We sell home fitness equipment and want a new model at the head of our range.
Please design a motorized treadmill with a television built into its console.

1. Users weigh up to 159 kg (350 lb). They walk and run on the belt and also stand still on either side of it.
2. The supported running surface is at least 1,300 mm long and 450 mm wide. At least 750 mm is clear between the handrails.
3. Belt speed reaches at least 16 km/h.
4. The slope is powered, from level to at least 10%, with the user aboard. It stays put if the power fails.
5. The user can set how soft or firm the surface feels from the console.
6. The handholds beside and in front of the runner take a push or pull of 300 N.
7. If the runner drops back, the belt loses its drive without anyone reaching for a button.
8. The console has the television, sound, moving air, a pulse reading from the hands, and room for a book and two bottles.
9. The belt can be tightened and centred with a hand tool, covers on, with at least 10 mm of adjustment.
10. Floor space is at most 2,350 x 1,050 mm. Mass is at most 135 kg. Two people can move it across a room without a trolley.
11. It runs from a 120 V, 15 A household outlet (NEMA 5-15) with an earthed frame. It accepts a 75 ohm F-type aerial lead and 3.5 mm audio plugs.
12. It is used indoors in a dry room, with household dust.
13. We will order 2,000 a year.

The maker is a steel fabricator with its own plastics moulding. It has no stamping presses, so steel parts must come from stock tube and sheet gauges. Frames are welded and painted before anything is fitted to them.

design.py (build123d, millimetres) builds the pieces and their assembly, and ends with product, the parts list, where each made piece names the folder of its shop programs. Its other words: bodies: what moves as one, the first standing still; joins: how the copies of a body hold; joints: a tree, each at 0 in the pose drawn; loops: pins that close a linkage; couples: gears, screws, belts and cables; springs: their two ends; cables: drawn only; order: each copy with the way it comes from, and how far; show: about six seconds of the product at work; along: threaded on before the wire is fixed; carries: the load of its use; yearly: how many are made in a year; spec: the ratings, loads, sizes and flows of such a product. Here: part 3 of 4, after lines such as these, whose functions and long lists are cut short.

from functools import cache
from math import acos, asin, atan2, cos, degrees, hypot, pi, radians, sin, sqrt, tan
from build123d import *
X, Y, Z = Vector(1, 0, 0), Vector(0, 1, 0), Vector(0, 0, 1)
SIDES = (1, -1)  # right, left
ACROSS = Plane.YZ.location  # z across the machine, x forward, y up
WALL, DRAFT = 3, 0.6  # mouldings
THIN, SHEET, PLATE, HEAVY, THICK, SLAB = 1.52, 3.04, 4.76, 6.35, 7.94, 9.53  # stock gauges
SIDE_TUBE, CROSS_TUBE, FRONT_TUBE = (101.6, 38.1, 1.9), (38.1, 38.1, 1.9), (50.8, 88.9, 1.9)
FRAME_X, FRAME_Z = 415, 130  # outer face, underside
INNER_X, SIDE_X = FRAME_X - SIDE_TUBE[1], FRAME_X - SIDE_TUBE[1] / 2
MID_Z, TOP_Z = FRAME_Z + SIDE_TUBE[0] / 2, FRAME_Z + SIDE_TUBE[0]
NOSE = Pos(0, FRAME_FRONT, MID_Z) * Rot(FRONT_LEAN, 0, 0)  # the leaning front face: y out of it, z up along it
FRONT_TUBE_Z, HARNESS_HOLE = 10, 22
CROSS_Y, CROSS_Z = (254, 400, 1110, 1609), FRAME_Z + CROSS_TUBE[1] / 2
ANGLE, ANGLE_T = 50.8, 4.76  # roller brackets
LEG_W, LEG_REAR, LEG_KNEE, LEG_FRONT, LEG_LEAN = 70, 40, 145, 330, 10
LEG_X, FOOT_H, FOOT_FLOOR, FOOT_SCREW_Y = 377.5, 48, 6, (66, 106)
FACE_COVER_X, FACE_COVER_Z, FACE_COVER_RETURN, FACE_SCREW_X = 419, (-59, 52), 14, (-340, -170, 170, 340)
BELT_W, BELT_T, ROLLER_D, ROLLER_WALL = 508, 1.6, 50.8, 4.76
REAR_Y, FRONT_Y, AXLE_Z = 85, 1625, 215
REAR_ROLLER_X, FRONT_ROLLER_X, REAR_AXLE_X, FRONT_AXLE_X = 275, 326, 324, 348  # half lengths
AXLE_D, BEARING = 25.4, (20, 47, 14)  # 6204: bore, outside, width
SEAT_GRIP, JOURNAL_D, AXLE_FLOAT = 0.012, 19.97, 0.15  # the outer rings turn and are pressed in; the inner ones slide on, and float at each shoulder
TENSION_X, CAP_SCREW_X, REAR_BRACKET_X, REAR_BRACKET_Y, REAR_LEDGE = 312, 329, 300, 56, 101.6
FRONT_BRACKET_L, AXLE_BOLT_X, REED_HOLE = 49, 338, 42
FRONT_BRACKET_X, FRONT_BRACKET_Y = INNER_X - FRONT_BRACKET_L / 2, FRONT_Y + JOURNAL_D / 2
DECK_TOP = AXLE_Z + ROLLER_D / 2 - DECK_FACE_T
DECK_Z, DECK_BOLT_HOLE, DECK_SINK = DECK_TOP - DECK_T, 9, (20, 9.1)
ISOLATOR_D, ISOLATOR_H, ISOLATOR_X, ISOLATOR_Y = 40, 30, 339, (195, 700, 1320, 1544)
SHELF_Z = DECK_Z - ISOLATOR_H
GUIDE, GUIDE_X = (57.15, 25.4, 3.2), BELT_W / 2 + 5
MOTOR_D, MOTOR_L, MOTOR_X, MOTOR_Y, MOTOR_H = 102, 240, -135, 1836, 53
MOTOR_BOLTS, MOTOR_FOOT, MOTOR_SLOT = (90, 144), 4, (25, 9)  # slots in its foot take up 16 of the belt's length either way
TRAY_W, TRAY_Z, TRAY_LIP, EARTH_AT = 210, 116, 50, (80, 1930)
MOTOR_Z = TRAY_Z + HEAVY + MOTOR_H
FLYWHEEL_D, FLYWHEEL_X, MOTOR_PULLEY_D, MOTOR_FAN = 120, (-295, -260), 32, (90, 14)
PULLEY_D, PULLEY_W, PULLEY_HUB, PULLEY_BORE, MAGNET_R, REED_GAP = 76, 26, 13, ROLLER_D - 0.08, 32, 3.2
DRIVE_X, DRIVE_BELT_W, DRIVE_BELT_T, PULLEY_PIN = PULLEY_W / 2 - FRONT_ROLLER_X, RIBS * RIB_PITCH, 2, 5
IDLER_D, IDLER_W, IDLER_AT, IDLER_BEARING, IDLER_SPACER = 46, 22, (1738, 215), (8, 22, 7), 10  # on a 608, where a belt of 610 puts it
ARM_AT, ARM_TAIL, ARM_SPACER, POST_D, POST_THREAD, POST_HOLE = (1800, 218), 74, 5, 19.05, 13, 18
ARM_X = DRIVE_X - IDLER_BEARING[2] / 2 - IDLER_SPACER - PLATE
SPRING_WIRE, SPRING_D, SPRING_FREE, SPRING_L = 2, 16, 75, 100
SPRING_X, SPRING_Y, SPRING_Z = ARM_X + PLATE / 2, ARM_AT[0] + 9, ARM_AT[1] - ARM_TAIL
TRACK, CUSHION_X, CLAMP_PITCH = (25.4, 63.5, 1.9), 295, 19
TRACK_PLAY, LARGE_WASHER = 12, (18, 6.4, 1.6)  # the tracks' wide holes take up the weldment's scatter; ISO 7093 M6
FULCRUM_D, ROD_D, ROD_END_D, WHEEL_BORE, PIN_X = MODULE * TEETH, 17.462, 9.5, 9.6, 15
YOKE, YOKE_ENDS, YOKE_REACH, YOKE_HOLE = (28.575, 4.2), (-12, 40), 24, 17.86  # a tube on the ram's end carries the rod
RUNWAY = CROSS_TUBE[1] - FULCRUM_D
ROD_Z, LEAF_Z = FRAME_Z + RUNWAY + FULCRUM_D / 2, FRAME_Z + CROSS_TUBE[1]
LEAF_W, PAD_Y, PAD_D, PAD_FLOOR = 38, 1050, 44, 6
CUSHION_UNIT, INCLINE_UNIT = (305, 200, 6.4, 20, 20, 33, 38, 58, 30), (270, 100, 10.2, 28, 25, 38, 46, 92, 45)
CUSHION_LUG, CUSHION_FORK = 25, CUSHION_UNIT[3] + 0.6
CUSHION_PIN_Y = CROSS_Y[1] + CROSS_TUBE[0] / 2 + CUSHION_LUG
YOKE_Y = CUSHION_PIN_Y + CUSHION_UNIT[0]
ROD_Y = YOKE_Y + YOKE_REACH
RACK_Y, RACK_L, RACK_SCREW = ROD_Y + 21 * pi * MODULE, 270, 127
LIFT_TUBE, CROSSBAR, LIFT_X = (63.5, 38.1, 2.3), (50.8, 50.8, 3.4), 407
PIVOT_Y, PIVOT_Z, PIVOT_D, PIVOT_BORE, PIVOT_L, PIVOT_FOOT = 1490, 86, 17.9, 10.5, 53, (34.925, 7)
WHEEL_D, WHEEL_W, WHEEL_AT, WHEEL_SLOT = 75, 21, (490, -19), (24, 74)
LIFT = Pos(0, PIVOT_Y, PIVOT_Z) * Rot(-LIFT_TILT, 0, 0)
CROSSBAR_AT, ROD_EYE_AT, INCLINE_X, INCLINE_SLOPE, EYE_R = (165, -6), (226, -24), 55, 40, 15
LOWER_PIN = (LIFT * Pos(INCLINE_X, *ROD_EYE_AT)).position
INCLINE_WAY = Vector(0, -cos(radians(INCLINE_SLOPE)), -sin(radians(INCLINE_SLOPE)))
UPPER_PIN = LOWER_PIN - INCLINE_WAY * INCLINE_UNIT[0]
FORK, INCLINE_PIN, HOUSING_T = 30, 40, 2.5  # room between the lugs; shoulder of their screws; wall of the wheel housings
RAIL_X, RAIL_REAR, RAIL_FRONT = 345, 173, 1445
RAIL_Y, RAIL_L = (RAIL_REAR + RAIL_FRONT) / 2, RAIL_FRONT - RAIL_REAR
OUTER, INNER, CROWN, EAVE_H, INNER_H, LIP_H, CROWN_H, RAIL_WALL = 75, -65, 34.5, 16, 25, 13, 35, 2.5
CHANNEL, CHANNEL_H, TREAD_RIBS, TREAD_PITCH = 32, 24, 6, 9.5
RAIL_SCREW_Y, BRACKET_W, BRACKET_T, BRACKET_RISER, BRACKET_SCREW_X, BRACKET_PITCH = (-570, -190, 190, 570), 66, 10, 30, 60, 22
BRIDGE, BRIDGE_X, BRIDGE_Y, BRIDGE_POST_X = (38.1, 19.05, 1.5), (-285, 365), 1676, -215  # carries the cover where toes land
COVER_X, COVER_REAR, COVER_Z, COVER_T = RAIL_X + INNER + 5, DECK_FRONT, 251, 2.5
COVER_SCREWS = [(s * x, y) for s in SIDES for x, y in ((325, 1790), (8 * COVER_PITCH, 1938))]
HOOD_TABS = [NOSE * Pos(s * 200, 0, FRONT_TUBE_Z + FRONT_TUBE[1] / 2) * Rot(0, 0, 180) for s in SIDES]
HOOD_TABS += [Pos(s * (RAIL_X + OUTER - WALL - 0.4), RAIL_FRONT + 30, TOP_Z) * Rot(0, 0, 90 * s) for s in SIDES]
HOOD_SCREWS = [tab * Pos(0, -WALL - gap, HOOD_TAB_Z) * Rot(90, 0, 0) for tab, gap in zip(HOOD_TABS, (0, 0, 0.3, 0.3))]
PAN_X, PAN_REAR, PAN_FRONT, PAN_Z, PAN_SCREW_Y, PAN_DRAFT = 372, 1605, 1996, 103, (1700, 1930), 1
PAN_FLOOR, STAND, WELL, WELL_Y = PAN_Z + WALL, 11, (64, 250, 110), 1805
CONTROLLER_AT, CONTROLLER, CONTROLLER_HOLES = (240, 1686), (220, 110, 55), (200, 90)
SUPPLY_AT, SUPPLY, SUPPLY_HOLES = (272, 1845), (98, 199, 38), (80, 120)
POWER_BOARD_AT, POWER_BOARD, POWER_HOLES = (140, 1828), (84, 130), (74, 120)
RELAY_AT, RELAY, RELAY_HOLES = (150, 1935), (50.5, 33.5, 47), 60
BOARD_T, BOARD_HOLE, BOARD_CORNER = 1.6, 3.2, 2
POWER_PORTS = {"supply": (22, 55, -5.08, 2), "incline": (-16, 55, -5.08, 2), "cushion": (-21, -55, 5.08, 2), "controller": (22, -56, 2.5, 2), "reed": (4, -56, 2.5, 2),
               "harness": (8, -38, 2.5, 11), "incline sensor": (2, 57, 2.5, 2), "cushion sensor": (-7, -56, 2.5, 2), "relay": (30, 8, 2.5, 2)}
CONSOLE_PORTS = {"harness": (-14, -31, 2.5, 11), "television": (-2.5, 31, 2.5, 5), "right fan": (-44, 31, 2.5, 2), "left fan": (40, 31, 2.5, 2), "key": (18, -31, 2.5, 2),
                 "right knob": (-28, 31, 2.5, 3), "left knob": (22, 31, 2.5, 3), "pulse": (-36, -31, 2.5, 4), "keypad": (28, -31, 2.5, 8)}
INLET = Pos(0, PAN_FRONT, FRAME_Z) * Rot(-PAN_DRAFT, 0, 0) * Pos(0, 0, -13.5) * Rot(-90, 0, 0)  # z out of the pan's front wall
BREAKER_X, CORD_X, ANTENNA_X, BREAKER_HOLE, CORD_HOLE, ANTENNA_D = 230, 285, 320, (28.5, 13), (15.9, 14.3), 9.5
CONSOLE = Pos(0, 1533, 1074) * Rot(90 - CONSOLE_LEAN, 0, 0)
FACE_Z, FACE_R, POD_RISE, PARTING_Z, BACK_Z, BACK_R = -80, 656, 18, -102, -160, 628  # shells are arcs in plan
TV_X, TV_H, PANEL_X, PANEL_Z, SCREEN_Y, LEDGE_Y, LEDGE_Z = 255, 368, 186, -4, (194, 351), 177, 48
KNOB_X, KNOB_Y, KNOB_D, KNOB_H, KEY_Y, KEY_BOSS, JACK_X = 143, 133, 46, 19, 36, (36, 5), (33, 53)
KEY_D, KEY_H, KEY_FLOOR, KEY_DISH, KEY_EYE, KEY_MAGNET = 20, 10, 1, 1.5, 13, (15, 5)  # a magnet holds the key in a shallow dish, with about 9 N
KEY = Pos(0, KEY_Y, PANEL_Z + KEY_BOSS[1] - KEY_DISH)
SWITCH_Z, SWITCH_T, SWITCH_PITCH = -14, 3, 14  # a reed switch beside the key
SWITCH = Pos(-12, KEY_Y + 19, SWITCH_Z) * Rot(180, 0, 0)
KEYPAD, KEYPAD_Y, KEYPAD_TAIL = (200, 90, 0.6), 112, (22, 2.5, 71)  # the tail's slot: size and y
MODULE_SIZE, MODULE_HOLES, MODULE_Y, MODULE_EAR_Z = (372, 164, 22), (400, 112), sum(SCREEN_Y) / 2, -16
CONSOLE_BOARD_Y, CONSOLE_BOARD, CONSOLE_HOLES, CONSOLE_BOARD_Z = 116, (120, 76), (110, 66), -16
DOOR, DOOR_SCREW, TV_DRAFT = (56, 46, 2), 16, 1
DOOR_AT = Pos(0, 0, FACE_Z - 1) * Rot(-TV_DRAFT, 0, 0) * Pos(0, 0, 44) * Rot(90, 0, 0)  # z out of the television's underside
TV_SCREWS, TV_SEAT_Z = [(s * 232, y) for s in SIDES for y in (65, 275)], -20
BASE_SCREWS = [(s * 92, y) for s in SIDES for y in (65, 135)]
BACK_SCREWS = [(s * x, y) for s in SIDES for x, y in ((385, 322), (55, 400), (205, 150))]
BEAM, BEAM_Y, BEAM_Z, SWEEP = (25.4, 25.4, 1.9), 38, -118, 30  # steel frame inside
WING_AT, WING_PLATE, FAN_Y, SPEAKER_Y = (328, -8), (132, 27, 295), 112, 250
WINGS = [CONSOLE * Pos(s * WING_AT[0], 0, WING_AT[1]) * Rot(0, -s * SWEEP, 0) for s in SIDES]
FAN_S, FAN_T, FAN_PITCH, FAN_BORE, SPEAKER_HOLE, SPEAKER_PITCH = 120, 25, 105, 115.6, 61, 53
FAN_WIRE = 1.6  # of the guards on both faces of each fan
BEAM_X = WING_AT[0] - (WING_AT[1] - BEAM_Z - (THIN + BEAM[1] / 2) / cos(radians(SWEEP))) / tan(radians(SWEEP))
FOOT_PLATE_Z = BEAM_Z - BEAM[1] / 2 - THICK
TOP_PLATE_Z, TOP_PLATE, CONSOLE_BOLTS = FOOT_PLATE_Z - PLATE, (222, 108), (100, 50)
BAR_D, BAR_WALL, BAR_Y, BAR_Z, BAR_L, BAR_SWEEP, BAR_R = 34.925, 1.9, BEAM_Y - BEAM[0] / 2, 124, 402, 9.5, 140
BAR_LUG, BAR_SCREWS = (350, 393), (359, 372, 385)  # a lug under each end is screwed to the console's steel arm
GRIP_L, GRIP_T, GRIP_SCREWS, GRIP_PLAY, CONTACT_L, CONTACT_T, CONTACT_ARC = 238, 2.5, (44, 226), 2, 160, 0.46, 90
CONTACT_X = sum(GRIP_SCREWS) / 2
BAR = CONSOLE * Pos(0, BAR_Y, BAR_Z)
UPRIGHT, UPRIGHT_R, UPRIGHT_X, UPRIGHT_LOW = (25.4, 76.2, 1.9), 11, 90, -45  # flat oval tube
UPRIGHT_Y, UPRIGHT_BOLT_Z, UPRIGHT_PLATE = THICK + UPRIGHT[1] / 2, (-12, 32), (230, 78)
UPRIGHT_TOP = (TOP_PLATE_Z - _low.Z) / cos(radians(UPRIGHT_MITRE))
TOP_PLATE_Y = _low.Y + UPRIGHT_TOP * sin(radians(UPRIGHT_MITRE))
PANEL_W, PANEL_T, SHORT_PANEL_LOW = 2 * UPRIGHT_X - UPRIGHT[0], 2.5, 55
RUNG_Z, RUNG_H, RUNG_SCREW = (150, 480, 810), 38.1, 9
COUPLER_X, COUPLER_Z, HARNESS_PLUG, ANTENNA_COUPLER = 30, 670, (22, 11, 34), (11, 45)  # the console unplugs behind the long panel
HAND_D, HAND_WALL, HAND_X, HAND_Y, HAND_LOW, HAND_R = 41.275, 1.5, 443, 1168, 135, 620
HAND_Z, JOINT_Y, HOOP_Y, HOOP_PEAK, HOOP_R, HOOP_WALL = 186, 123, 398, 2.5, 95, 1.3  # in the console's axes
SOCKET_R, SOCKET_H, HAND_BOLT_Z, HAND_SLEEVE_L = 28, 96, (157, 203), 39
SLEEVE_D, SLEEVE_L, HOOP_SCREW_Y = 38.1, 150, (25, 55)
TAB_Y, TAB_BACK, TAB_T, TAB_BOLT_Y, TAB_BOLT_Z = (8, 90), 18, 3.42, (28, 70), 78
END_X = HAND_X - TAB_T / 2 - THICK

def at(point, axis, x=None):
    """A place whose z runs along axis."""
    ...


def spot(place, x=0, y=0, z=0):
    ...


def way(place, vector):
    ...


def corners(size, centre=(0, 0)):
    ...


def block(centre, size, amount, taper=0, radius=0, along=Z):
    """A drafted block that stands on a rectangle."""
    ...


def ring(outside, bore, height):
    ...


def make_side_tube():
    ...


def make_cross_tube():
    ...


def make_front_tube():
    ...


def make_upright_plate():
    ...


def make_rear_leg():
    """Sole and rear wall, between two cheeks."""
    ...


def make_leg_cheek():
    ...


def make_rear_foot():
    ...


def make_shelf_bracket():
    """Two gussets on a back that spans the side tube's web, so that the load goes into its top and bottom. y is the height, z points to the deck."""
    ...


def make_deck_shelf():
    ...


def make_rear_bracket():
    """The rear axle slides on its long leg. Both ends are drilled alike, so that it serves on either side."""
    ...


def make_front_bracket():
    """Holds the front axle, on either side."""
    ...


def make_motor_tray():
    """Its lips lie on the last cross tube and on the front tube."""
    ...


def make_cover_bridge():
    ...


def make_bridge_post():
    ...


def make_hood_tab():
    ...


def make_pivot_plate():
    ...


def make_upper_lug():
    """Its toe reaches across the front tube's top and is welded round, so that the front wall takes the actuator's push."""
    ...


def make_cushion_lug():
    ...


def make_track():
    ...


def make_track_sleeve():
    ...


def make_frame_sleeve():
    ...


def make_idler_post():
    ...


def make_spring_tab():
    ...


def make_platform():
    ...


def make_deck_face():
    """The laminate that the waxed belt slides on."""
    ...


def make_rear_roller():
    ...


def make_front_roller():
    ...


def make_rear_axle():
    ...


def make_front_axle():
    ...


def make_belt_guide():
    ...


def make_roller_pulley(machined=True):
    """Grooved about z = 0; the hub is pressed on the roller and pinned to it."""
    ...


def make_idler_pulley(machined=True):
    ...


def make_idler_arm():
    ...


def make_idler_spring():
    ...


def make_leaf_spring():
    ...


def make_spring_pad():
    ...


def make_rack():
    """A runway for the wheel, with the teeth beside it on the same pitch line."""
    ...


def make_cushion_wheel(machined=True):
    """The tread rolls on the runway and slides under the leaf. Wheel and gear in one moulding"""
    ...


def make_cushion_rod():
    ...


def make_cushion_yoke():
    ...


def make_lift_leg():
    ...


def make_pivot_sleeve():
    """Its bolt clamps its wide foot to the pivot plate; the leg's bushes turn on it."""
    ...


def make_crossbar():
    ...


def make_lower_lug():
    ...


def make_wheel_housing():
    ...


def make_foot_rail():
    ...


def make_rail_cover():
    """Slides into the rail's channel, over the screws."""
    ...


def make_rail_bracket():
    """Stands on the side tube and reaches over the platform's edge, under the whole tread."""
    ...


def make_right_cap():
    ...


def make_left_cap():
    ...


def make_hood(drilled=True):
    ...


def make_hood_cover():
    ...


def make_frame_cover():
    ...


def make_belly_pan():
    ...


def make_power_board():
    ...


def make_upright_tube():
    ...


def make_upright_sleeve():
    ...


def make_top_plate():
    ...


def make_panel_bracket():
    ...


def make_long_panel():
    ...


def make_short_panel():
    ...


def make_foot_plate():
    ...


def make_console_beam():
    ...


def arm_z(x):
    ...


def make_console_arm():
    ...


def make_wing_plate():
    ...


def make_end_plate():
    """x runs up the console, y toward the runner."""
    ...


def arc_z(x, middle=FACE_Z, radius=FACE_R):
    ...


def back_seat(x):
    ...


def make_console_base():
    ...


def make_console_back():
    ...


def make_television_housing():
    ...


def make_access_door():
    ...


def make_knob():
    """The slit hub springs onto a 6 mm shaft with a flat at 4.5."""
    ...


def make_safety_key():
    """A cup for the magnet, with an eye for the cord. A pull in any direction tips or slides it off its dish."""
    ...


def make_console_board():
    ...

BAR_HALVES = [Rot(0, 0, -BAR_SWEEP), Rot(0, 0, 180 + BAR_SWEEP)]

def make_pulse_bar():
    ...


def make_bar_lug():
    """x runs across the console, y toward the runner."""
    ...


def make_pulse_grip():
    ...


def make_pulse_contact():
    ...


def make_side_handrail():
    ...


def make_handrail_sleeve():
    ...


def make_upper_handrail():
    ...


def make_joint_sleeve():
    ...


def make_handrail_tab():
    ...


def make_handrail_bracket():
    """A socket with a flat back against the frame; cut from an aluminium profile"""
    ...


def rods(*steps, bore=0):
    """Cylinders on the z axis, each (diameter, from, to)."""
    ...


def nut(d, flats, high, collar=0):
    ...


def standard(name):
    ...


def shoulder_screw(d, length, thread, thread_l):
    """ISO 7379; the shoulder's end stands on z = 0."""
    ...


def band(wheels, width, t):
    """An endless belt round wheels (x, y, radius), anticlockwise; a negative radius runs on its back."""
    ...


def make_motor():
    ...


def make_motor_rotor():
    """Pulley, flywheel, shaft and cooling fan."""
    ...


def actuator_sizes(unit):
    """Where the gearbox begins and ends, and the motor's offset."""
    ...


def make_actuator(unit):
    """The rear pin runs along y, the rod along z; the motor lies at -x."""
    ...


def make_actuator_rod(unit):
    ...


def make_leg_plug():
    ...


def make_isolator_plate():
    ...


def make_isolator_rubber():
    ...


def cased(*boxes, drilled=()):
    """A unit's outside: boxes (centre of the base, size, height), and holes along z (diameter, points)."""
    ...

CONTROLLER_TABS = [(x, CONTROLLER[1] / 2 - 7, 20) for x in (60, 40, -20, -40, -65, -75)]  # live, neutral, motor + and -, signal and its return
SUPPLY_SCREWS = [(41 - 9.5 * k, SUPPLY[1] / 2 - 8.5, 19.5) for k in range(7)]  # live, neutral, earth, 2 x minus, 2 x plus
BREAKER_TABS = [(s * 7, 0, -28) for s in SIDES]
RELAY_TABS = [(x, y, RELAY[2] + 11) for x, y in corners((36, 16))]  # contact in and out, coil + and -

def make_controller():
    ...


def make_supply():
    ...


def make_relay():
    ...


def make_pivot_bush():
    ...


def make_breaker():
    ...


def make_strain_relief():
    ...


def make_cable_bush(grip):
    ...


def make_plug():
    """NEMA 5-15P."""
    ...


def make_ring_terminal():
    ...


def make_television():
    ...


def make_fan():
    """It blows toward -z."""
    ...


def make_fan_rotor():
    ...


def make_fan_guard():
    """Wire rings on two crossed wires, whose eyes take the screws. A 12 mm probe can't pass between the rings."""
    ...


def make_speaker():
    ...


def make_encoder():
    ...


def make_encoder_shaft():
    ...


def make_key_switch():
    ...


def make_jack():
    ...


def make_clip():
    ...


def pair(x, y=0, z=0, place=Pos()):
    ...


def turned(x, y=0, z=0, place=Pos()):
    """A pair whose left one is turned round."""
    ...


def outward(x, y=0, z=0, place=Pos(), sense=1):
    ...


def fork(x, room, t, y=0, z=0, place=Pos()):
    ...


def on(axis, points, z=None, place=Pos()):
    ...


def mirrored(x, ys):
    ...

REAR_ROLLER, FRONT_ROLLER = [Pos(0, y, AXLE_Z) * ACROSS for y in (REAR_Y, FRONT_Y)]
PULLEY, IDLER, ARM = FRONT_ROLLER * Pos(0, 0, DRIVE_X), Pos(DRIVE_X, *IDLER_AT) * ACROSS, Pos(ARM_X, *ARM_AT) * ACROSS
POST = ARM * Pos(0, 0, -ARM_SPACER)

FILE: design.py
REAR_BEARINGS, FRONT_BEARINGS = [[roller * Pos(0, 0, z) for z in (half - BEARING[2], -half)] for roller, half in ((REAR_ROLLER, REAR_ROLLER_X), (FRONT_ROLLER, FRONT_ROLLER_X))]
CUSHION = at((0, CUSHION_PIN_Y, ROD_Z), Y, Z)
INCLINE = at(UPPER_PIN, INCLINE_WAY, INCLINE_WAY.cross(X))
PIVOTS = outward(INNER_X, PIVOT_Y, PIVOT_Z)
PIVOT_BUSHES = [p for s in SIDES for p in outward(LIFT_X - s * LIFT_TUBE[1] / 2, PIVOT_Y, PIVOT_Z, sense=-s)]
INCLINE_PINS = [pin - X * INCLINE_PIN / 2 for pin in (UPPER_PIN, LOWER_PIN)]
WHEELS, HOUSING_X = outward(LIFT_X, *WHEEL_AT, LIFT), LIFT_TUBE[1] / 2 + HOUSING_T + 0.65
ISOLATORS = [Pos(x, y, SHELF_Z) for x, y in mirrored(ISOLATOR_X, ISOLATOR_Y)]
RAIL_BRACKETS = [p for y in RAIL_SCREW_Y for p in turned(RAIL_X, RAIL_Y + y, TOP_Z)]
CLAMPS = [[(s * CUSHION_X + s * k * CLAMP_PITCH / 2, y) for s in SIDES for k in SIDES] for y in CROSS_Y[1:3]]
REED = at((-FRONT_BRACKET_X, FRONT_BRACKET_Y, TOP_Z - REED_HOLE), -Y, X)
REED_REACH = FRONT_BRACKET_X - FRONT_ROLLER_X - REED_GAP
EARTH = Pos(MOTOR_X + EARTH_AT[0], EARTH_AT[1], TRAY_Z + HEAVY + 0.5)
CONTROLLER_PLACE, SUPPLY_PLACE, POWER = Pos(*CONTROLLER_AT, PAN_FLOOR + STAND), Pos(*SUPPLY_AT, PAN_FLOOR), Pos(*POWER_BOARD_AT, PAN_FLOOR + STAND)
RELAY_PLACE = Pos(*RELAY_AT, PAN_FLOOR + STAND)
BREAKER, CORD, ANTENNA = [INLET * Pos(x, 0) for x in (BREAKER_X, CORD_X, ANTENNA_X)]
PLUG = at((-CORD_X, 2330, 13.5), X, Y)
MAST = NOSE * Pos(0, UPRIGHT_Y)
COUPLERS = pair(COUPLER_X, -14, COUPLER_Z, MAST)  # aerial, harness
UPRIGHT_BOLTS = on(Y, [(s * UPRIGHT_X, UPRIGHT[1] / 2, z) for z in UPRIGHT_BOLT_Z for s in SIDES], place=MAST)
PANELS = [MAST * Rot(0, 0, a) * Pos(0, HEAVY / 2) for a in (0, 180)]
FANS = [wing * Pos(0, FAN_Y, -THIN) * Rot(0, 180, 0) for wing in WINGS]
FAN_GUARDS = [wing * Pos(0, FAN_Y) for wing in WINGS] + [fan * Pos(0, 0, FAN_T) for fan in FANS]  # front, then back
SPEAKERS = [wing * Pos(0, SPEAKER_Y) for wing in WINGS]
TELEVISION, BOARD = CONSOLE * Pos(0, MODULE_Y), CONSOLE * Pos(0, CONSOLE_BOARD_Y, CONSOLE_BOARD_Z) * Rot(0, 180, 0)
ENCODERS, JACKS = pair(KNOB_X, KNOB_Y, PANEL_Z - WALL, CONSOLE), [CONSOLE * Pos(x, KEY_Y, PANEL_Z - WALL) for x in JACK_X]
KEY_PLACE, SWITCH_PLACE = CONSOLE * KEY, CONSOLE * SWITCH
KEY_CORD = [spot(KEY_PLACE, 0, -KEY_EYE - y, KEY_H + z) for y, z in ((0, -2.5), (0, 2), (8, 2))]  # up through the eye and over its rim
CLIP = Pos(0, KEY_CORD[2].Y - 7, 850)
GRIPS = [BAR * Rot(90, 0, 0) * Rot(0, a, 0) for a in (0, 180)]

CONTACTS = [grip * half * Pos(CONTACT_X, 0) * Rot(90 - CONTACT_ARC / 2, 0, 0) for grip in GRIPS for half in BAR_HALVES]

HOOP, HAND_BOLTS = CONSOLE * Pos(0, JOINT_Y, HAND_Z), [p for z in HAND_BOLT_Z for p in outward(INNER_X, HAND_Y, z)]

SHORT, SCREW, LONG, SMALL, LARGE, MACHINE = "TAPPING 4.2x9.5", "TAPPING 4.2x13", "TAPPING 4.2x16", "TAPPING 2.9x9.5", "TAPPING 6.3x19", "ISO7045 M4x10"
STANDARD = {  # name: size, and places whose z points the way it is taken out
    "Foot washer": ("ISO7089 M5", on(-Z, mirrored(LEG_X, FOOT_SCREW_Y), FOOT_H - FOOT_FLOOR)),
    "Foot screw": ("ISO7045 M5x12", on(-Z, mirrored(LEG_X, FOOT_SCREW_Y), FOOT_H - FOOT_FLOOR - 1)),
    "Rack screw": (SCREW, on(Z, mirrored(CUSHION_X, [RACK_Y + s * RACK_SCREW for s in SIDES]), FRAME_Z + RUNWAY)),
    "Anchor bolt": ("ISO7380 M6x40", on(X, [(CUSHION_FORK / 2 + PLATE, CUSHION_PIN_Y, ROD_Z)])),
    "Anchor nut": ("ISO7040 M6", on(-X, [(-CUSHION_FORK / 2 - PLATE, CUSHION_PIN_Y, ROD_Z)])),
    "Yoke bolt": ("ISO7380 M6x40", on(X, [(YOKE[0] / 2, YOKE_Y, ROD_Z)])),
    "Yoke nut": ("ISO7040 M6", on(-X, [(-YOKE[0] / 2, YOKE_Y, ROD_Z)])),
    "Leaf bolt": ("ISO4762 M6x85", on(Z, CLAMPS[0], LEAF_Z + THICK)),
    "Guide bolt": ("ISO4762 M6x80", on(Z, CLAMPS[1], LEAF_Z + GUIDE[2])),
    "Track nut": ("ISO7040 M6", on(-Z, CLAMPS[0] + CLAMPS[1], FRAME_Z - TRACK[0] - LARGE_WASHER[2])),
    "Pad washer": ("ISO7089 M6", on(Z, mirrored(CUSHION_X, [PAD_Y]), LEAF_Z + THICK + PAD_FLOOR)),
    "Pad bolt": ("ISO7380 M6x25", on(Z, mirrored(CUSHION_X, [PAD_Y]), LEAF_Z + THICK + PAD_FLOOR + 1.6)),
    "Pad nut": ("ISO7040 M6", on(-Z, mirrored(CUSHION_X, [PAD_Y]), LEAF_Z)),
    "Isolator nut": ("ISO7040 M8", on(-Z, mirrored(ISOLATOR_X, ISOLATOR_Y), SHELF_Z - PLATE)),
    "Deck washer": ("ISO7089 M8", on(Z, mirrored(ISOLATOR_X, ISOLATOR_Y), DECK_TOP - DECK_SINK[1])),
    "Deck bolt": ("ISO7380 M8x25", on(Z, mirrored(ISOLATOR_X, ISOLATOR_Y), DECK_TOP - DECK_SINK[1] + 1.6)),
    "Tension bolt": ("ISO4762 M8x45", on(-Y, mirrored(TENSION_X, [REAR_BRACKET_Y]), AXLE_Z)),
    "Axle bolt": ("ISO7380 M8x25", on(Y, mirrored(AXLE_BOLT_X, [FRONT_BRACKET_Y + ANGLE_T]), AXLE_Z)),
    "Magnet": ("MAGNET 6x3", on(-Z, [(MAGNET_R, 0, 3 - PULLEY_W / 2)], place=PULLEY)),
    "Reed screw": ("ISO4762 M4x12", [REED * Pos(0, 0, 6)]),
    "Motor washer": ("ISO7089 M8", on(Z, corners(MOTOR_BOLTS, (MOTOR_X, MOTOR_Y)), TRAY_Z + HEAVY + MOTOR_FOOT)),
    "Motor bolt": ("ISO4762 M8x16", on(Z, corners(MOTOR_BOLTS, (MOTOR_X, MOTOR_Y)), TRAY_Z + HEAVY + MOTOR_FOOT + 1.6)),
    "Earth screw": ("ISO7045 M4x8", [EARTH * Pos(0, 0, 0.8)]),
    "Idler bolt": ("ISO7380 M8x45", [IDLER * Pos(0, 0, IDLER_BEARING[2] / 2 + IDLER_SPACER)]),
    "Idler nut": ("ISO7040 M8", on(-X, [(ARM_X, *IDLER_AT)])),
    "Wheel bolt": ("ISO7380 M10x60", outward(LIFT_X + HOUSING_X, *WHEEL_AT, LIFT)),
    "Wheel nut": ("ISO7040 M10", outward(LIFT_X - HOUSING_X, *WHEEL_AT, LIFT, -1)),
    "Incline nut": ("ISO7040 M8", on(-X, INCLINE_PINS)),
    "Pivot bolt": ("ISO7380 M10x80", [p * Pos(0, 0, PIVOT_L + 2.5) for p in PIVOTS]),
    "Pivot nut": ("ISO7040 M10", outward(INNER_X - SLAB, PIVOT_Y, PIVOT_Z, sense=-1)),
    "Bracket screw": (LARGE, [p * Pos(BRACKET_SCREW_X, k * BRACKET_PITCH, BRACKET_T) for p in RAIL_BRACKETS for k in (-1, 0, 1)]),
    "Rail screw": (MACHINE, [p * Pos(0, 0, CHANNEL_H + RAIL_WALL) for p in RAIL_BRACKETS]),
    "Cap screw": (MACHINE, on(-Y, mirrored(CAP_SCREW_X, [REAR_BRACKET_Y - WALL]), AXLE_Z)),
    "Cover screw": (SCREW, on(-Z, COVER_SCREWS, COVER_Z)),
    "Hood screw": (MACHINE, HOOD_SCREWS),
    "Face screw": (SCREW, on(Y, [(x, WALL) for x in FACE_SCREW_X], FRONT_TUBE_Z, NOSE)),
    "Controller screw": (SCREW, on(Z, corners(CONTROLLER_HOLES), 3, CONTROLLER_PLACE)),
    "Relay screw": (SCREW, pair(RELAY_HOLES / 2, 0, 2, RELAY_PLACE)),
    "Supply screw": ("ISO7045 M3x6", on(-Z, corners(SUPPLY_HOLES), -WALL, SUPPLY_PLACE)),
    "Power board screw": (SMALL, on(Z, corners(POWER_HOLES), BOARD_T, POWER)),
    "Pan screw": (SCREW, on(-Z, mirrored(SIDE_X, PAN_SCREW_Y), FRAME_Z - WALL)),
    "Upright bolt": ("ISO7380 M8x90", UPRIGHT_BOLTS),
    "Panel screw": ("ISO7045 M4x8", [p for s, panel in zip(SIDES, PANELS) for p in on(Y, [(0, PANEL_T, z + s * RUNG_SCREW) for z in RUNG_Z], place=panel)]),
    "Console bolt": ("ISO7380 M8x16", on(-Z, corners(CONSOLE_BOLTS, (0, TOP_PLATE_Y)), TOP_PLATE_Z, CONSOLE)),
    "Fan screw": ("TAPPING 4.8x13", [p for wing in WINGS for p in on(Z, corners((FAN_PITCH, FAN_PITCH), (0, FAN_Y)), FAN_WIRE, wing)]),
    "Guard screw": ("TAPPING 4.8x13", [p for fan in FANS for p in on(Z, corners((FAN_PITCH, FAN_PITCH)), FAN_T + FAN_WIRE, fan)]),
    "Speaker screw": (SMALL, [p for place in SPEAKERS for p in on(Z, corners((SPEAKER_PITCH, SPEAKER_PITCH)), 0.8, place)]),
    "Grip screw": ("ISO10642 M3x6", [grip * half * Pos(x, 0, BAR_D / 2 + GRIP_T - 0.35) for grip in GRIPS for half in BAR_HALVES for x in GRIP_SCREWS]),
    "Bar screw": (LARGE, on(-Y, [(s * x, BAR_Y - THICK, arm_z(x)) for s in SIDES for x in BAR_SCREWS], place=CONSOLE)),
    "Base screw": (MACHINE, on(Z, BASE_SCREWS, FOOT_PLATE_Z + THICK + WALL, CONSOLE)),
    "Television screw": (SHORT, on(-Z, corners(MODULE_HOLES), MODULE_EAR_Z - 1.2, TELEVISION)),
    "Console board screw": (SMALL, on(Z, corners(CONSOLE_HOLES), BOARD_T, BOARD)),
    "Switch screw": (SMALL, pair(SWITCH_PITCH / 2, 0, SWITCH_T, SWITCH_PLACE)),
    "Key magnet": ("MAGNET %gx%g" % KEY_MAGNET, [KEY_PLACE * Pos(0, 0, KEY_FLOOR)]),
    "Door screw": (SMALL, [CONSOLE * DOOR_AT * Pos(0, DOOR_SCREW, DOOR[2])]),
    "Housing screw": (LONG, on(-Z, TV_SCREWS, TV_SEAT_Z - WALL, CONSOLE)),
    "Back screw": (LONG, on(-Z, [(x, y, back_seat(x) - WALL) for x, y in BACK_SCREWS], place=CONSOLE)),
    "Handrail bolt": ("ISO4762 M8x70", [p * Pos(0, 0, HAND_X + HAND_SLEEVE_L / 2 - INNER_X) for p in HAND_BOLTS]),
    "Tab bolt": ("ISO7380 M8x12", [p for y in TAB_BOLT_Y for p in outward(HAND_X + TAB_T / 2, y, TAB_BOLT_Z, CONSOLE)]),
    "Hoop screw": (SCREW, on(-Z, mirrored(HAND_X, HOOP_SCREW_Y), -HAND_D / 2, HOOP)),
}


def copies(piece, places):
    return [place * piece for place in places]


def fitted(name):
    size, places = STANDARD[name]
    return copies(standard(size), places)


if __name__ == "__main__":
    inner_ring, outer_ring = ring(28.6, BEARING[0], BEARING[2]), ring(BEARING[1], 28.7, BEARING[2])
    idler_bearing = IDLER * Pos(0, 0, -IDLER_BEARING[2] / 2)
    idler = (*IDLER_AT, -IDLER_D / 2 - DRIVE_BELT_T)
    assembly = Compound(children=[
        *copies(make_side_tube(), pair(SIDE_X, 0, MID_Z)),  # Side tube
        *copies(make_cross_tube(), [Pos(0, y, CROSS_Z) for y in CROSS_Y]),  # Cross tube
        NOSE * Pos(0, -FRONT_TUBE[0] / 2, FRONT_TUBE_Z) * make_front_tube(),  # Front tube-1
        NOSE * Pos(0, 0, FRONT_TUBE_Z) * Rot(-90, 0, 0) * make_upright_plate(),  # Upright plate-1
        *copies(make_rear_leg(), pair(LEG_X, 0, FOOT_H)),  # Rear leg
        *copies(make_leg_cheek(), [p for s in SIDES for p in fork(s * LEG_X, LEG_W - 2 * SHEET, SHEET, z=FOOT_H)]),  # Leg cheek
        *copies(make_rear_foot(), pair(LEG_X)),  # Rear foot
        *copies(make_shelf_bracket(), [at((s * INNER_X, y, 0), X * -s, Y * -s) for y in ISOLATOR_Y for s in SIDES]),  # Shelf bracket
        *copies(make_deck_shelf(), [p for y in ISOLATOR_Y for p in turned(ISOLATOR_X, y, SHELF_Z - PLATE)]),  # Deck shelf
        *copies(make_rear_bracket(), pair((INNER_X + REAR_BRACKET_X) / 2, REAR_BRACKET_Y, AXLE_Z - JOURNAL_D / 2 - ANGLE_T)),  # Rear bracket
        *copies(make_front_bracket(), [at((x, y, TOP_Z), -Z, -X) for x, y in mirrored(FRONT_BRACKET_X, [FRONT_BRACKET_Y])]),  # Front bracket
        Pos(MOTOR_X, 0) * make_motor_tray(),  # Motor tray-1
        Pos(BRIDGE_POST_X, BRIDGE_Y) * make_bridge_post(),  # Bridge post-1
        Pos(0, BRIDGE_Y, TOP_Z + BRIDGE[1] / 2) * make_cover_bridge(),  # Cover bridge-1
        *copies(make_hood_tab(), HOOD_TABS),  # Hood tab
        *copies(make_pivot_plate(), fork(0, 2 * (INNER_X - SLAB), SLAB, PIVOT_Y, PIVOT_Z)),  # Pivot plate
        *copies(make_upper_lug(), fork(INCLINE_X, FORK, PLATE, place=NOSE)),  # Upper lug
        *copies(make_cushion_lug(), fork(0, CUSHION_FORK, PLATE, CUSHION_PIN_Y, ROD_Z)),  # Cushion lug
        POST * make_idler_post(),  # Idler post-1
        at((SPRING_X, SPRING_Y + SPRING_L, SPRING_Z), Y, X) * make_spring_tab(),  # Spring tab-1
        *copies(make_track(), pair(CUSHION_X, 0, FRAME_Z - TRACK[0] / 2)),  # Track
        *copies(make_track_sleeve(), on(Z, CLAMPS[0] + CLAMPS[1], FRAME_Z - TRACK[0])),  # Track sleeve
        *copies(ring(*LARGE_WASHER), on(-Z, CLAMPS[0] + CLAMPS[1], FRAME_Z - TRACK[0])),  # Track washer
        *copies(make_rack(), turned(CUSHION_X, RACK_Y, FRAME_Z)),  # Rack
        CUSHION * make_actuator(CUSHION_UNIT),  # Cushion motor-1
        CUSHION * make_actuator_rod(CUSHION_UNIT),  # Cushion ram-1
        CUSHION * Pos(0, 0, CUSHION_UNIT[0]) * make_cushion_yoke(),  # Cushion yoke-1

        at((0, ROD_Y, ROD_Z), X, -Z) * make_cushion_rod(),  # Cushion rod-1
        *copies(make_cushion_wheel(), outward(CUSHION_X, ROD_Y, ROD_Z)),  # Cushion wheel

        *copies(rods((3, -16, 0), bore=1.8), pair(CUSHION_X + PIN_X, ROD_Y, ROD_Z + 8)),  # Wheel pin
        *copies(make_leaf_spring(), pair(CUSHION_X, CROSS_Y[1], LEAF_Z)),  # Leaf spring
        *copies(make_spring_pad(), pair(CUSHION_X, PAD_Y, LEAF_Z + THICK)),  # Spring pad
        *copies(make_belt_guide(), [at((s * GUIDE_X, CROSS_Y[2], LEAF_Z), Z, Y * -s) for s in SIDES]),  # Belt guide
        *copies(rods((8, -23, 0), (ISOLATOR_D - 0.6, 0, 2)), ISOLATORS),  # Isolator stud
        *copies(make_isolator_rubber(), ISOLATORS),  # Isolator rubber
        *copies(make_isolator_plate(), ISOLATORS),  # Isolator plate
        Pos(0, 0, DECK_Z) * make_platform(),  # Platform-1
        Pos(0, 0, DECK_TOP) * make_deck_face(),  # Deck face-1
        REAR_ROLLER * make_rear_roller(),  # Rear roller-1
        REAR_ROLLER * make_rear_axle(),  # Rear axle-1
        FRONT_ROLLER * make_front_roller(),  # Front roller-1
        FRONT_ROLLER * make_front_axle(),  # Front axle-1
        *copies(inner_ring, REAR_BEARINGS + FRONT_BEARINGS),  # Inner ring
        *copies(outer_ring, REAR_BEARINGS + FRONT_BEARINGS),  # Outer ring
        PULLEY * make_roller_pulley(),  # Roller pulley-1
        PULLEY * at((ROLLER_D / 2 + 3, 0, (PULLEY_W + PULLEY_HUB) / 2), X) * rods((PULLEY_PIN, -10, 0), bore=3),  # Pulley pin-1
        ACROSS * band([(y, AXLE_Z, ROLLER_D / 2) for y in (REAR_Y, FRONT_Y)], BELT_W, BELT_T),  # Walking belt-1
        Pos(MOTOR_X, MOTOR_Y, MOTOR_Z) * make_motor(),  # Drive motor-1
        Pos(0, MOTOR_Y, MOTOR_Z) * ACROSS * make_motor_rotor(),  # Motor rotor-1
        Pos(DRIVE_X, 0) * ACROSS * band([(FRONT_Y, AXLE_Z, PULLEY_D / 2), (MOTOR_Y, MOTOR_Z, MOTOR_PULLEY_D / 2), idler], DRIVE_BELT_W, DRIVE_BELT_T),  # Motor belt-1
        ARM * make_idler_arm(),  # Idler arm-1
        POST * shoulder_screw(8, 10, 6, 11),  # Arm screw-1
        POST * ring(16, 8.2, ARM_SPACER),  # Arm spacer-1
        IDLER * make_idler_pulley(),  # Idler pulley-1
        idler_bearing * ring(12.5, IDLER_BEARING[0], IDLER_BEARING[2]),  # Idler inner ring-1
        idler_bearing * ring(IDLER_BEARING[1], 12.6, IDLER_BEARING[2]),  # Idler outer ring-1
        *copies(ring(12, 8.2, IDLER_SPACER), fork(DRIVE_X, IDLER_BEARING[2], IDLER_SPACER, *IDLER_AT)),  # Idler spacer
        at((SPRING_X, SPRING_Y, SPRING_Z), Y) * make_idler_spring(),  # Idler spring-1
        REED * cased(((REED_REACH / 2 - 3, -4, 0), (REED_REACH + 6, 16), 6), drilled=[(4.3, [(0, 0)])]),  # Reed switch-1
        *copies(make_lift_leg(), pair(LIFT_X, place=LIFT)),  # Lift leg
        LIFT * Pos(0, *CROSSBAR_AT) * make_crossbar(),  # Crossbar-1
        *copies(make_lower_lug(), fork(INCLINE_X, FORK, PLATE, place=LIFT)),  # Lower lug
        *copies(make_leg_plug(), pair(LIFT_X, place=LIFT)),  # Leg plug
        *copies(rods((WHEEL_D, -WHEEL_W / 2, WHEEL_W / 2), (20, -15, 15), bore=14.2), WHEELS),  # Wheel
        *copies(rods((14, -16.5, 16.5), bore=10.2), WHEELS),  # Wheel bush
        *copies(make_wheel_housing(), pair(LIFT_X, *WHEEL_AT, LIFT)),  # Wheel housing
        *copies(make_pivot_sleeve(), PIVOTS),  # Pivot sleeve
        *copies(make_pivot_bush(), PIVOT_BUSHES),  # Pivot bush
        *copies(ring(30, 10.5, 2.5), [p * Pos(0, 0, PIVOT_L) for p in PIVOTS]),  # Pivot washer
        INCLINE * make_actuator(INCLINE_UNIT),  # Incline motor-1
        INCLINE * make_actuator_rod(INCLINE_UNIT),  # Incline ram-1
        *copies(shoulder_screw(10, INCLINE_PIN, 8, 13), on(X, INCLINE_PINS)),  # Incline bolt
        *copies(make_rail_bracket(), RAIL_BRACKETS),  # Rail bracket
        *copies(make_foot_rail(), turned(RAIL_X, RAIL_Y, TOP_Z)),  # Foot rail
        *copies(make_rail_cover(), pair(RAIL_X, RAIL_Y, TOP_Z)),  # Rail cover
        Pos() * make_right_cap(),  # Right cap-1
        Pos() * make_left_cap(),  # Left cap-1
        Pos() * make_hood(),  # Hood-1
        Pos() * make_hood_cover(),  # Hood cover-1
        NOSE * make_frame_cover(),  # Frame cover-1
        Pos() * make_belly_pan(),  # Belly pan-1
        CONTROLLER_PLACE * make_controller(),  # Motor controller-1
        SUPPLY_PLACE * make_supply(),  # Power supply-1
        POWER * make_power_board(),  # Power board-1
        RELAY_PLACE * make_relay(),  # Safety relay-1
        BREAKER * make_breaker(),  # Breaker switch-1
        CORD * make_strain_relief(),  # Strain relief-1
        PLUG * make_plug(),  # Mains plug-1
        ANTENNA * rods((ANTENNA_D, -WALL, 12), (13, -WALL - 8, -WALL)),  # Antenna socket-1
        ANTENNA * nut(ANTENNA_D, 12.7, 2.4),  # Antenna nut-1
        EARTH * rods((8, -0.5, 0), bore=4.3),  # Earth washer-1
        EARTH * make_ring_terminal(),  # Earth terminal-1
        *copies(make_upright_tube(), pair(UPRIGHT_X, place=MAST)),  # Upright tube
        *copies(make_upright_sleeve(), [p * Pos(0, 0, -UPRIGHT[1]) for p in UPRIGHT_BOLTS]),  # Upright sleeve
        *copies(make_panel_bracket(), [MAST * Pos(0, 0, z) for z in RUNG_Z]),  # Panel bracket
        CONSOLE * Pos(0, TOP_PLATE_Y, TOP_PLATE_Z) * make_top_plate(),  # Top plate-1
        NOSE * at((0, -FRONT_TUBE[0], FRONT_TUBE_Z), Y) * make_cable_bush(FRONT_TUBE[0]),  # Frame bush-1
        CONSOLE * at((0, TOP_PLATE_Y, TOP_PLATE_Z), Z) * make_cable_bush(PLATE),  # Upright bush-1
        COUPLERS[0] * rods((ANTENNA_COUPLER[0], 0, ANTENNA_COUPLER[1])),  # Antenna coupler-1
        COUPLERS[1] * block((0, 0, 0), HARNESS_PLUG[:2], HARNESS_PLUG[2], radius=1),  # Harness plug-1
        PANELS[0] * make_long_panel(),  # Long panel-1
        PANELS[1] * make_short_panel(),  # Short panel-1
        CONSOLE * Pos(0, 0, FOOT_PLATE_Z) * make_foot_plate(),  # Foot plate-1
        CONSOLE * Pos(0, BEAM_Y, BEAM_Z) * make_console_beam(),  # Console beam-1
        *copies(make_console_arm(), [p * Rot(0, -SWEEP, 0) for p in turned(BEAM_X, BEAM_Y, BEAM_Z, CONSOLE)]),  # Console arm
        *copies(make_wing_plate(), [wing * Pos(0, 0, -THIN) for wing in WINGS]),  # Wing plate
        *copies(make_end_plate(), fork(0, 2 * END_X, THICK, place=CONSOLE)),  # End plate
        *copies(make_fan(), FANS),  # Fan
        *copies(make_fan_rotor(), FANS),  # Fan rotor
        *copies(make_fan_guard(), FAN_GUARDS),  # Fan guard
        *copies(make_speaker(), SPEAKERS),  # Speaker
        CONSOLE * make_console_base(),  # Console base-1
        CONSOLE * make_console_back(),  # Console back-1
        CONSOLE * make_television_housing(),  # Television housing-1
        CONSOLE * DOOR_AT * make_access_door(),  # Access door-1
        TELEVISION * make_television(),  # Television-1
        BOARD * make_console_board(),  # Console board-1
        *copies(make_encoder(), ENCODERS),  # Encoder
        *copies(make_encoder_shaft(), ENCODERS),  # Encoder shaft
        *copies(nut(7, 10, 2), [p * Pos(0, 0, WALL) for p in ENCODERS]),  # Encoder nut
        *copies(make_knob(), [p * Pos(0, 0, WALL + 1.5) for p in ENCODERS]),  # Knob
        *copies(make_jack(), JACKS),  # Audio jack
        *copies(nut(6, 8, 1.8), [p * Pos(0, 0, WALL) for p in JACKS]),  # Jack nut
        SWITCH_PLACE * make_key_switch(),  # Key switch-1
        CONSOLE * at((0, KEY_Y, PANEL_Z + KEY_BOSS[1] - WALL), -Z) * ring(*LARGE_WASHER),  # Key keeper-1
        CONSOLE * block((0, KEYPAD_Y, PANEL_Z), KEYPAD[:2], KEYPAD[2], radius=4),  # Keypad-1
        KEY_PLACE * make_safety_key(),  # Safety key-1
        CLIP * make_clip(),  # Key clip-1
        GRIPS[0] * make_pulse_bar(),  # Pulse bar-1
        *copies(make_bar_lug(), [CONSOLE * at((0, y, 0), Y * -s, X * s) for s, y in zip(SIDES, (BAR_Y, BAR_Y - THICK))]),  # Bar lug
        *copies(make_pulse_grip(), GRIPS),  # Pulse grip
        *copies(make_pulse_contact(), CONTACTS),  # Pulse contact
        *copies(make_side_handrail(), pair(HAND_X)),  # Side handrail
        *copies(make_handrail_sleeve(), [p * Pos(0, 0, HAND_X - HAND_SLEEVE_L / 2 - INNER_X) for p in HAND_BOLTS]),  # Handrail sleeve
        *copies(rods((HAND_D, -3, 0), (HAND_D - 2 * HAND_WALL, 0, 10)), pair(HAND_X, HAND_Y, HAND_LOW)),  # Handrail plug
        *copies(make_joint_sleeve(), [p * Rot(-90, 0, 0) for p in pair(HAND_X, place=HOOP)]),  # Joint sleeve
        *copies(make_handrail_tab(), fork(0, 2 * HAND_X - TAB_T, TAB_T, place=CONSOLE)),  # Handrail tab
        *copies(make_handrail_bracket(), turned(HAND_X, HAND_Y, HAND_LOW)),  # Handrail bracket
        *copies(make_frame_sleeve(), HAND_BOLTS),  # Frame sleeve
        HOOP * make_upper_handrail(),  # Upper handrail-1
        *fitted("Foot washer"),  # Foot washer
        *fitted("Foot screw"),  # Foot screw
        *fitted("Rack screw"),  # Rack screw
        *fitted("Anchor bolt"),  # Anchor bolt
        *fitted("Anchor nut"),  # Anchor nut
        *fitted("Yoke bolt"),  # Yoke bolt
        *fitted("Yoke nut"),  # Yoke nut
        *fitted("Leaf bolt"),  # Leaf bolt
        *fitted("Guide bolt"),  # Guide bolt
        *fitted("Track nut"),  # Track nut
        *fitted("Pad washer"),  # Pad washer
        *fitted("Pad bolt"),  # Pad bolt
        *fitted("Pad nut"),  # Pad nut
        *fitted("Isolator nut"),  # Isolator nut
        *fitted("Deck washer"),  # Deck washer
        *fitted("Deck bolt"),  # Deck bolt
        *fitted("Tension bolt"),  # Tension bolt
        *fitted("Axle bolt"),  # Axle bolt
        *fitted("Magnet"),  # Magnet
        *fitted("Reed screw"),  # Reed screw
        *fitted("Motor washer"),  # Motor washer
        *fitted("Motor bolt"),  # Motor bolt
        *fitted("Earth screw"),  # Earth screw
        *fitted("Idler bolt"),  # Idler bolt
        *fitted("Idler nut"),  # Idler nut
        *fitted("Wheel bolt"),  # Wheel bolt
        *fitted("Wheel nut"),  # Wheel nut
        *fitted("Incline nut"),  # Incline nut
        *fitted("Pivot bolt"),  # Pivot bolt
        *fitted("Pivot nut"),  # Pivot nut
        *fitted("Bracket screw"),  # Bracket screw
        *fitted("Rail screw"),  # Rail screw
        *fitted("Cap screw"),  # Cap screw
        *fitted("Cover screw"),  # Cover screw
        *fitted("Hood screw"),  # Hood screw
        *fitted("Face screw"),  # Face screw
        *fitted("Controller screw"),  # Controller screw
        *fitted("Relay screw"),  # Relay screw
        *fitted("Supply screw"),  # Supply screw
        *fitted("Power board screw"),  # Power board screw

        *fitted("Pan screw"),  # Pan screw
        *fitted("Upright bolt"),  # Upright bolt
        *fitted("Panel screw"),  # Panel screw
        *fitted("Console bolt"),  # Console bolt
        *fitted("Fan screw"),  # Fan screw
        *fitted("Guard screw"),  # Guard screw
        *fitted("Speaker screw"),  # Speaker screw
        *fitted("Grip screw"),  # Grip screw
        *fitted("Bar screw"),  # Bar screw
        *fitted("Base screw"),  # Base screw
        *fitted("Television screw"),  # Television screw
        *fitted("Console board screw"),  # Console board screw
        *fitted("Switch screw"),  # Switch screw
        *fitted("Key magnet"),  # Key magnet
        *fitted("Door screw"),  # Door screw
        *fitted("Housing screw"),  # Housing screw
        *fitted("Back screw"),  # Back screw
        *fitted("Handrail bolt"),  # Handrail bolt
        *fitted("Tab bolt"),  # Tab bolt
        *fitted("Hoop screw"),  # Hoop screw
    ])

# ---------- the product

def each(name, *numbers):
    """All copies of a standard part, so many of another piece, or the ones that are listed."""
    if len(numbers) < 2:
        numbers = range(1, 1 + (numbers[0] if numbers else len(STANDARD[name][1])))
    return [f"{name}-{k}" for k in numbers]


def put(names, direction, travel=250, **more):
    return {"put": names.split(", ") if isinstance(names, str) else names, "from": list(direction), "travel": travel, **more}


def put_pair(name, direction=X, travel=250, first=1):
    """The right one from direction, the left one from its mirror image."""
    x, y, z = direction
    return [put(f"{name}-{first + k}", (s * x, y, z), travel) for k, s in enumerate(SIDES)]


def drive(*names):
    """Standard parts go in along their axes."""
    steps = {}
    for name in names:
        size, places = STANDARD[name]
        for copy, place in zip(each(name), places):
            direction = tuple(round(v, 5) + 0 for v in way(place, Z))
            steps.setdefault((name, direction), put([], direction, 2 + float(size.split("x")[1]) if "x" in size else 20))["put"].append(copy)
    return list(steps.values())


def group(name, *steps):
    return {"group": name, "steps": list(steps)}


def listed(steps):
    return [c for step in steps for c in (listed(step["steps"]) if "group" in step else step["put"]) if c[0] != "@"]


def welds(names, *others):
    return [[a, b, "weld"] for a in names for b in others]


def sided(name, count, other, how="weld"):
    """Right copies are joined to the right one of the other piece, left ones to the left."""
    return [[f"{name}-{k + 1}", f"{other}-{k % 2 + 1}", how] for k in range(count)]


def joint(name, kind, base, moves, place, span=None, **more):
    return {"name": name, "type": kind, "on": base, "moves": moves, "at": list(place.position), "axis": list(way(place, Z)), **({"range": span} if span else {}), **more}


def thread(male, d, pitch, start, end, points=((0, 0),)):
    return [{"male": male, "d": d, "pitch": pitch, "from": [x, y, start], "to": [x, y, end]} for x, y in points]


def bought(name, material, finish, grams, threads=None):
    return {"bought": name, "material": material, "finish": finish, "grams": grams, **({"threads": threads} if threads else {})}


def cable(d, colour, *points, first="frame", stay=1, last="frame"):
    points = [Vector(p) for p in points]
    ways = [(b - a).normalized() for a, b in zip(points[:1] + points, points[1:] + points[-1:])]
    bodies = [first] * stay + ["frame"] * (len(points) - stay - 1) + [last]
    return {"d": d, "finish": colour + " plastic", "through": [[body, list(p), list(w)] for body, p, w in zip(bodies, points, ways)]}


def port(board, name, pin=0):
    """A pin of a connector, and a point over it."""
    x, y, pitch, _ = (POWER_PORTS if board is POWER else CONSOLE_PORTS)[name]
    return [spot(board, x + pin * pitch, y, z) for z in (BOARD_T + 4 * (pitch != 2.5), 28)]


def leads(board, name, ends, *by, d=1.6, **more):
    """A lead from each pin of a connector to its end."""
    return [cable(d, colour, *port(board, name, k), *[Vector(p) + X * d * k for p in by], end, **more) for k, (end, colour) in enumerate(zip(ends, ("red", "black", "blue", "white")))]


def over(a, b, z=180):
    return a, (a.X, a.Y, z), (b.X, b.Y, z), b


def gland(place, unit):
    low, _, off = actuator_sizes(unit)
    return [spot(place, -off, y, low - 8) for y in (3, 1, -1, -3)]


def up_the_mast(coupler, length):
    """The way from the pan to a coupler, and from there into the console."""
    x = coupler.position.X
    return ([(100, 1964 + x / 10, 120), (20, 1964 + x / 10, 120), *[spot(NOSE, x / 7, y, FRONT_TUBE_Z) for y in (-80, -FRONT_TUBE[0], THICK + 4)], spot(coupler, 0, 0, 70 - COUPLER_Z), coupler.position],
            [spot(coupler, 0, 0, z) for z in (length, UPRIGHT_TOP - 90 - COUPLER_Z)] + [spot(CONSOLE, x / 7, TOP_PLATE_Y, z) for z in (TOP_PLATE_Z - 6, FACE_Z + 6)])


def behind(x, y):
    """Out through the base's hole and along the back of the console."""
    return [spot(CONSOLE, u, v, z) for u, v, z in ((0, TOP_PLATE_Y + 9, FACE_Z + 12), (0, TOP_PLATE_Y + 9, FACE_Z - 16), (x / 2, y, arc_z(x / 2) - 22))]


TABS, TERMINALS = [spot(CONTROLLER_PLACE, *p) for p in CONTROLLER_TABS], [spot(SUPPLY_PLACE, *p) for p in SUPPLY_SCREWS]
CORD_END, LINE, LOAD, EARTH_END = spot(CORD, 0, 0, -22), *[spot(BREAKER, *p) for p in BREAKER_TABS], spot(EARTH, 18, 0, 2.4)
RELAY_IN, RELAY_OUT, *COIL = [spot(RELAY_PLACE, *p) for p in RELAY_TABS]
AERIAL, HARNESS = up_the_mast(COUPLERS[0], ANTENNA_COUPLER[1]), up_the_mast(COUPLERS[1], HARNESS_PLUG[2])
BRUSH_X, AROUND_WELL = MOTOR_X + MOTOR_L / 2 - 25, [(105, 1664, 160), (5, 1664, 160)]
SOCKET = lambda x: spot(TELEVISION, x, -MODULE_SIZE[1] / 2 + 8, PANEL_Z - WALL - MODULE_SIZE[2])  # on the television's back
CABLES = [
    cable(9.2, "black", spot(PLUG, 0, 0, 46), (0, 2330, 8), (CORD_X - 30, 2260, 5), (CORD_X, 2120, 40), spot(CORD, 0, 0, 20), CORD_END, first="feet", stay=3),
    cable(3, "black", CORD_END, CORD_END + (-20, -22, 0), LINE - Y * 12, LINE),  # live, through the breaker
    cable(3, "black", LOAD, LOAD - Y * 12, *over(LOAD - Y * 20, TERMINALS[0], 150)[1:]), cable(3, "black", LOAD, LOAD - Y * 12, *over(LOAD - Y * 20, RELAY_IN, 190)[1:]),
    cable(3, "black", *over(RELAY_OUT, TABS[0], 190)),  # the controller has mains only while the key holds the relay in
    *leads(POWER, "relay", COIL, (130, 1900, 190)),
    cable(3, "white", *over(CORD_END, TERMINALS[1], 145)), cable(3, "white", *over(TERMINALS[1], TABS[1], 155)),
    cable(3, "green", CORD_END, (CORD_X - 15, 1957, 112), (20, 1957, 112), EARTH_END + (25, 0, 6), EARTH_END),
    cable(3, "green", *over(TERMINALS[2], Vector(235, 1953, 0), 150)[:3], (200, 1958, 116), (20, 1957, 116), EARTH_END + (25, 3, 8), EARTH_END),
    cable(3, "green", *over(TERMINALS[2], spot(CONTROLLER_PLACE, 85, 48, 3), 165)),  # the controller's plate and the motor's case are earthed too
    cable(3, "green", EARTH_END, EARTH_END + (12, 0, 15), (BRUSH_X, MOTOR_Y + 75, MOTOR_Z), (BRUSH_X, MOTOR_Y + MOTOR_D / 2, MOTOR_Z)),
    *[cable(3, colour, tab, (tab.X, tab.Y, 185), (140, 1700, 185), *[Vector(p) + Z * 2 * s for p in AROUND_WELL], *[(BRUSH_X + 4 * s, MOTOR_Y - y, MOTOR_Z) for y in (90, MOTOR_D / 2)])
      for s, colour, tab in zip(SIDES, ("red", "black"), TABS[2:4])],
    *leads(POWER, "supply", [TERMINALS[6], TERMINALS[4]], (205, 1912, 155), d=2.4),
    *leads(POWER, "controller", TABS[4:], (168, 1750, 150)),
    *[lead for name, k in (("", 0), (" sensor", 2)) for lead in (
        *leads(POWER, "incline" + name, gland(INCLINE, INCLINE_UNIT)[k:k + 2], (98 + 2 * k, 1940, 170), d=2, last="incline motor"),
        *leads(POWER, "cushion" + name, gland(CUSHION, CUSHION_UNIT)[k:k + 2], (110 + 2 * k, 1650, 178), *[(60 + 2 * k, y, 174) for y in (CROSS_Y[3], 1400, CROSS_Y[2], 900, 480)], (35 + 2 * k, 440, 130)))],
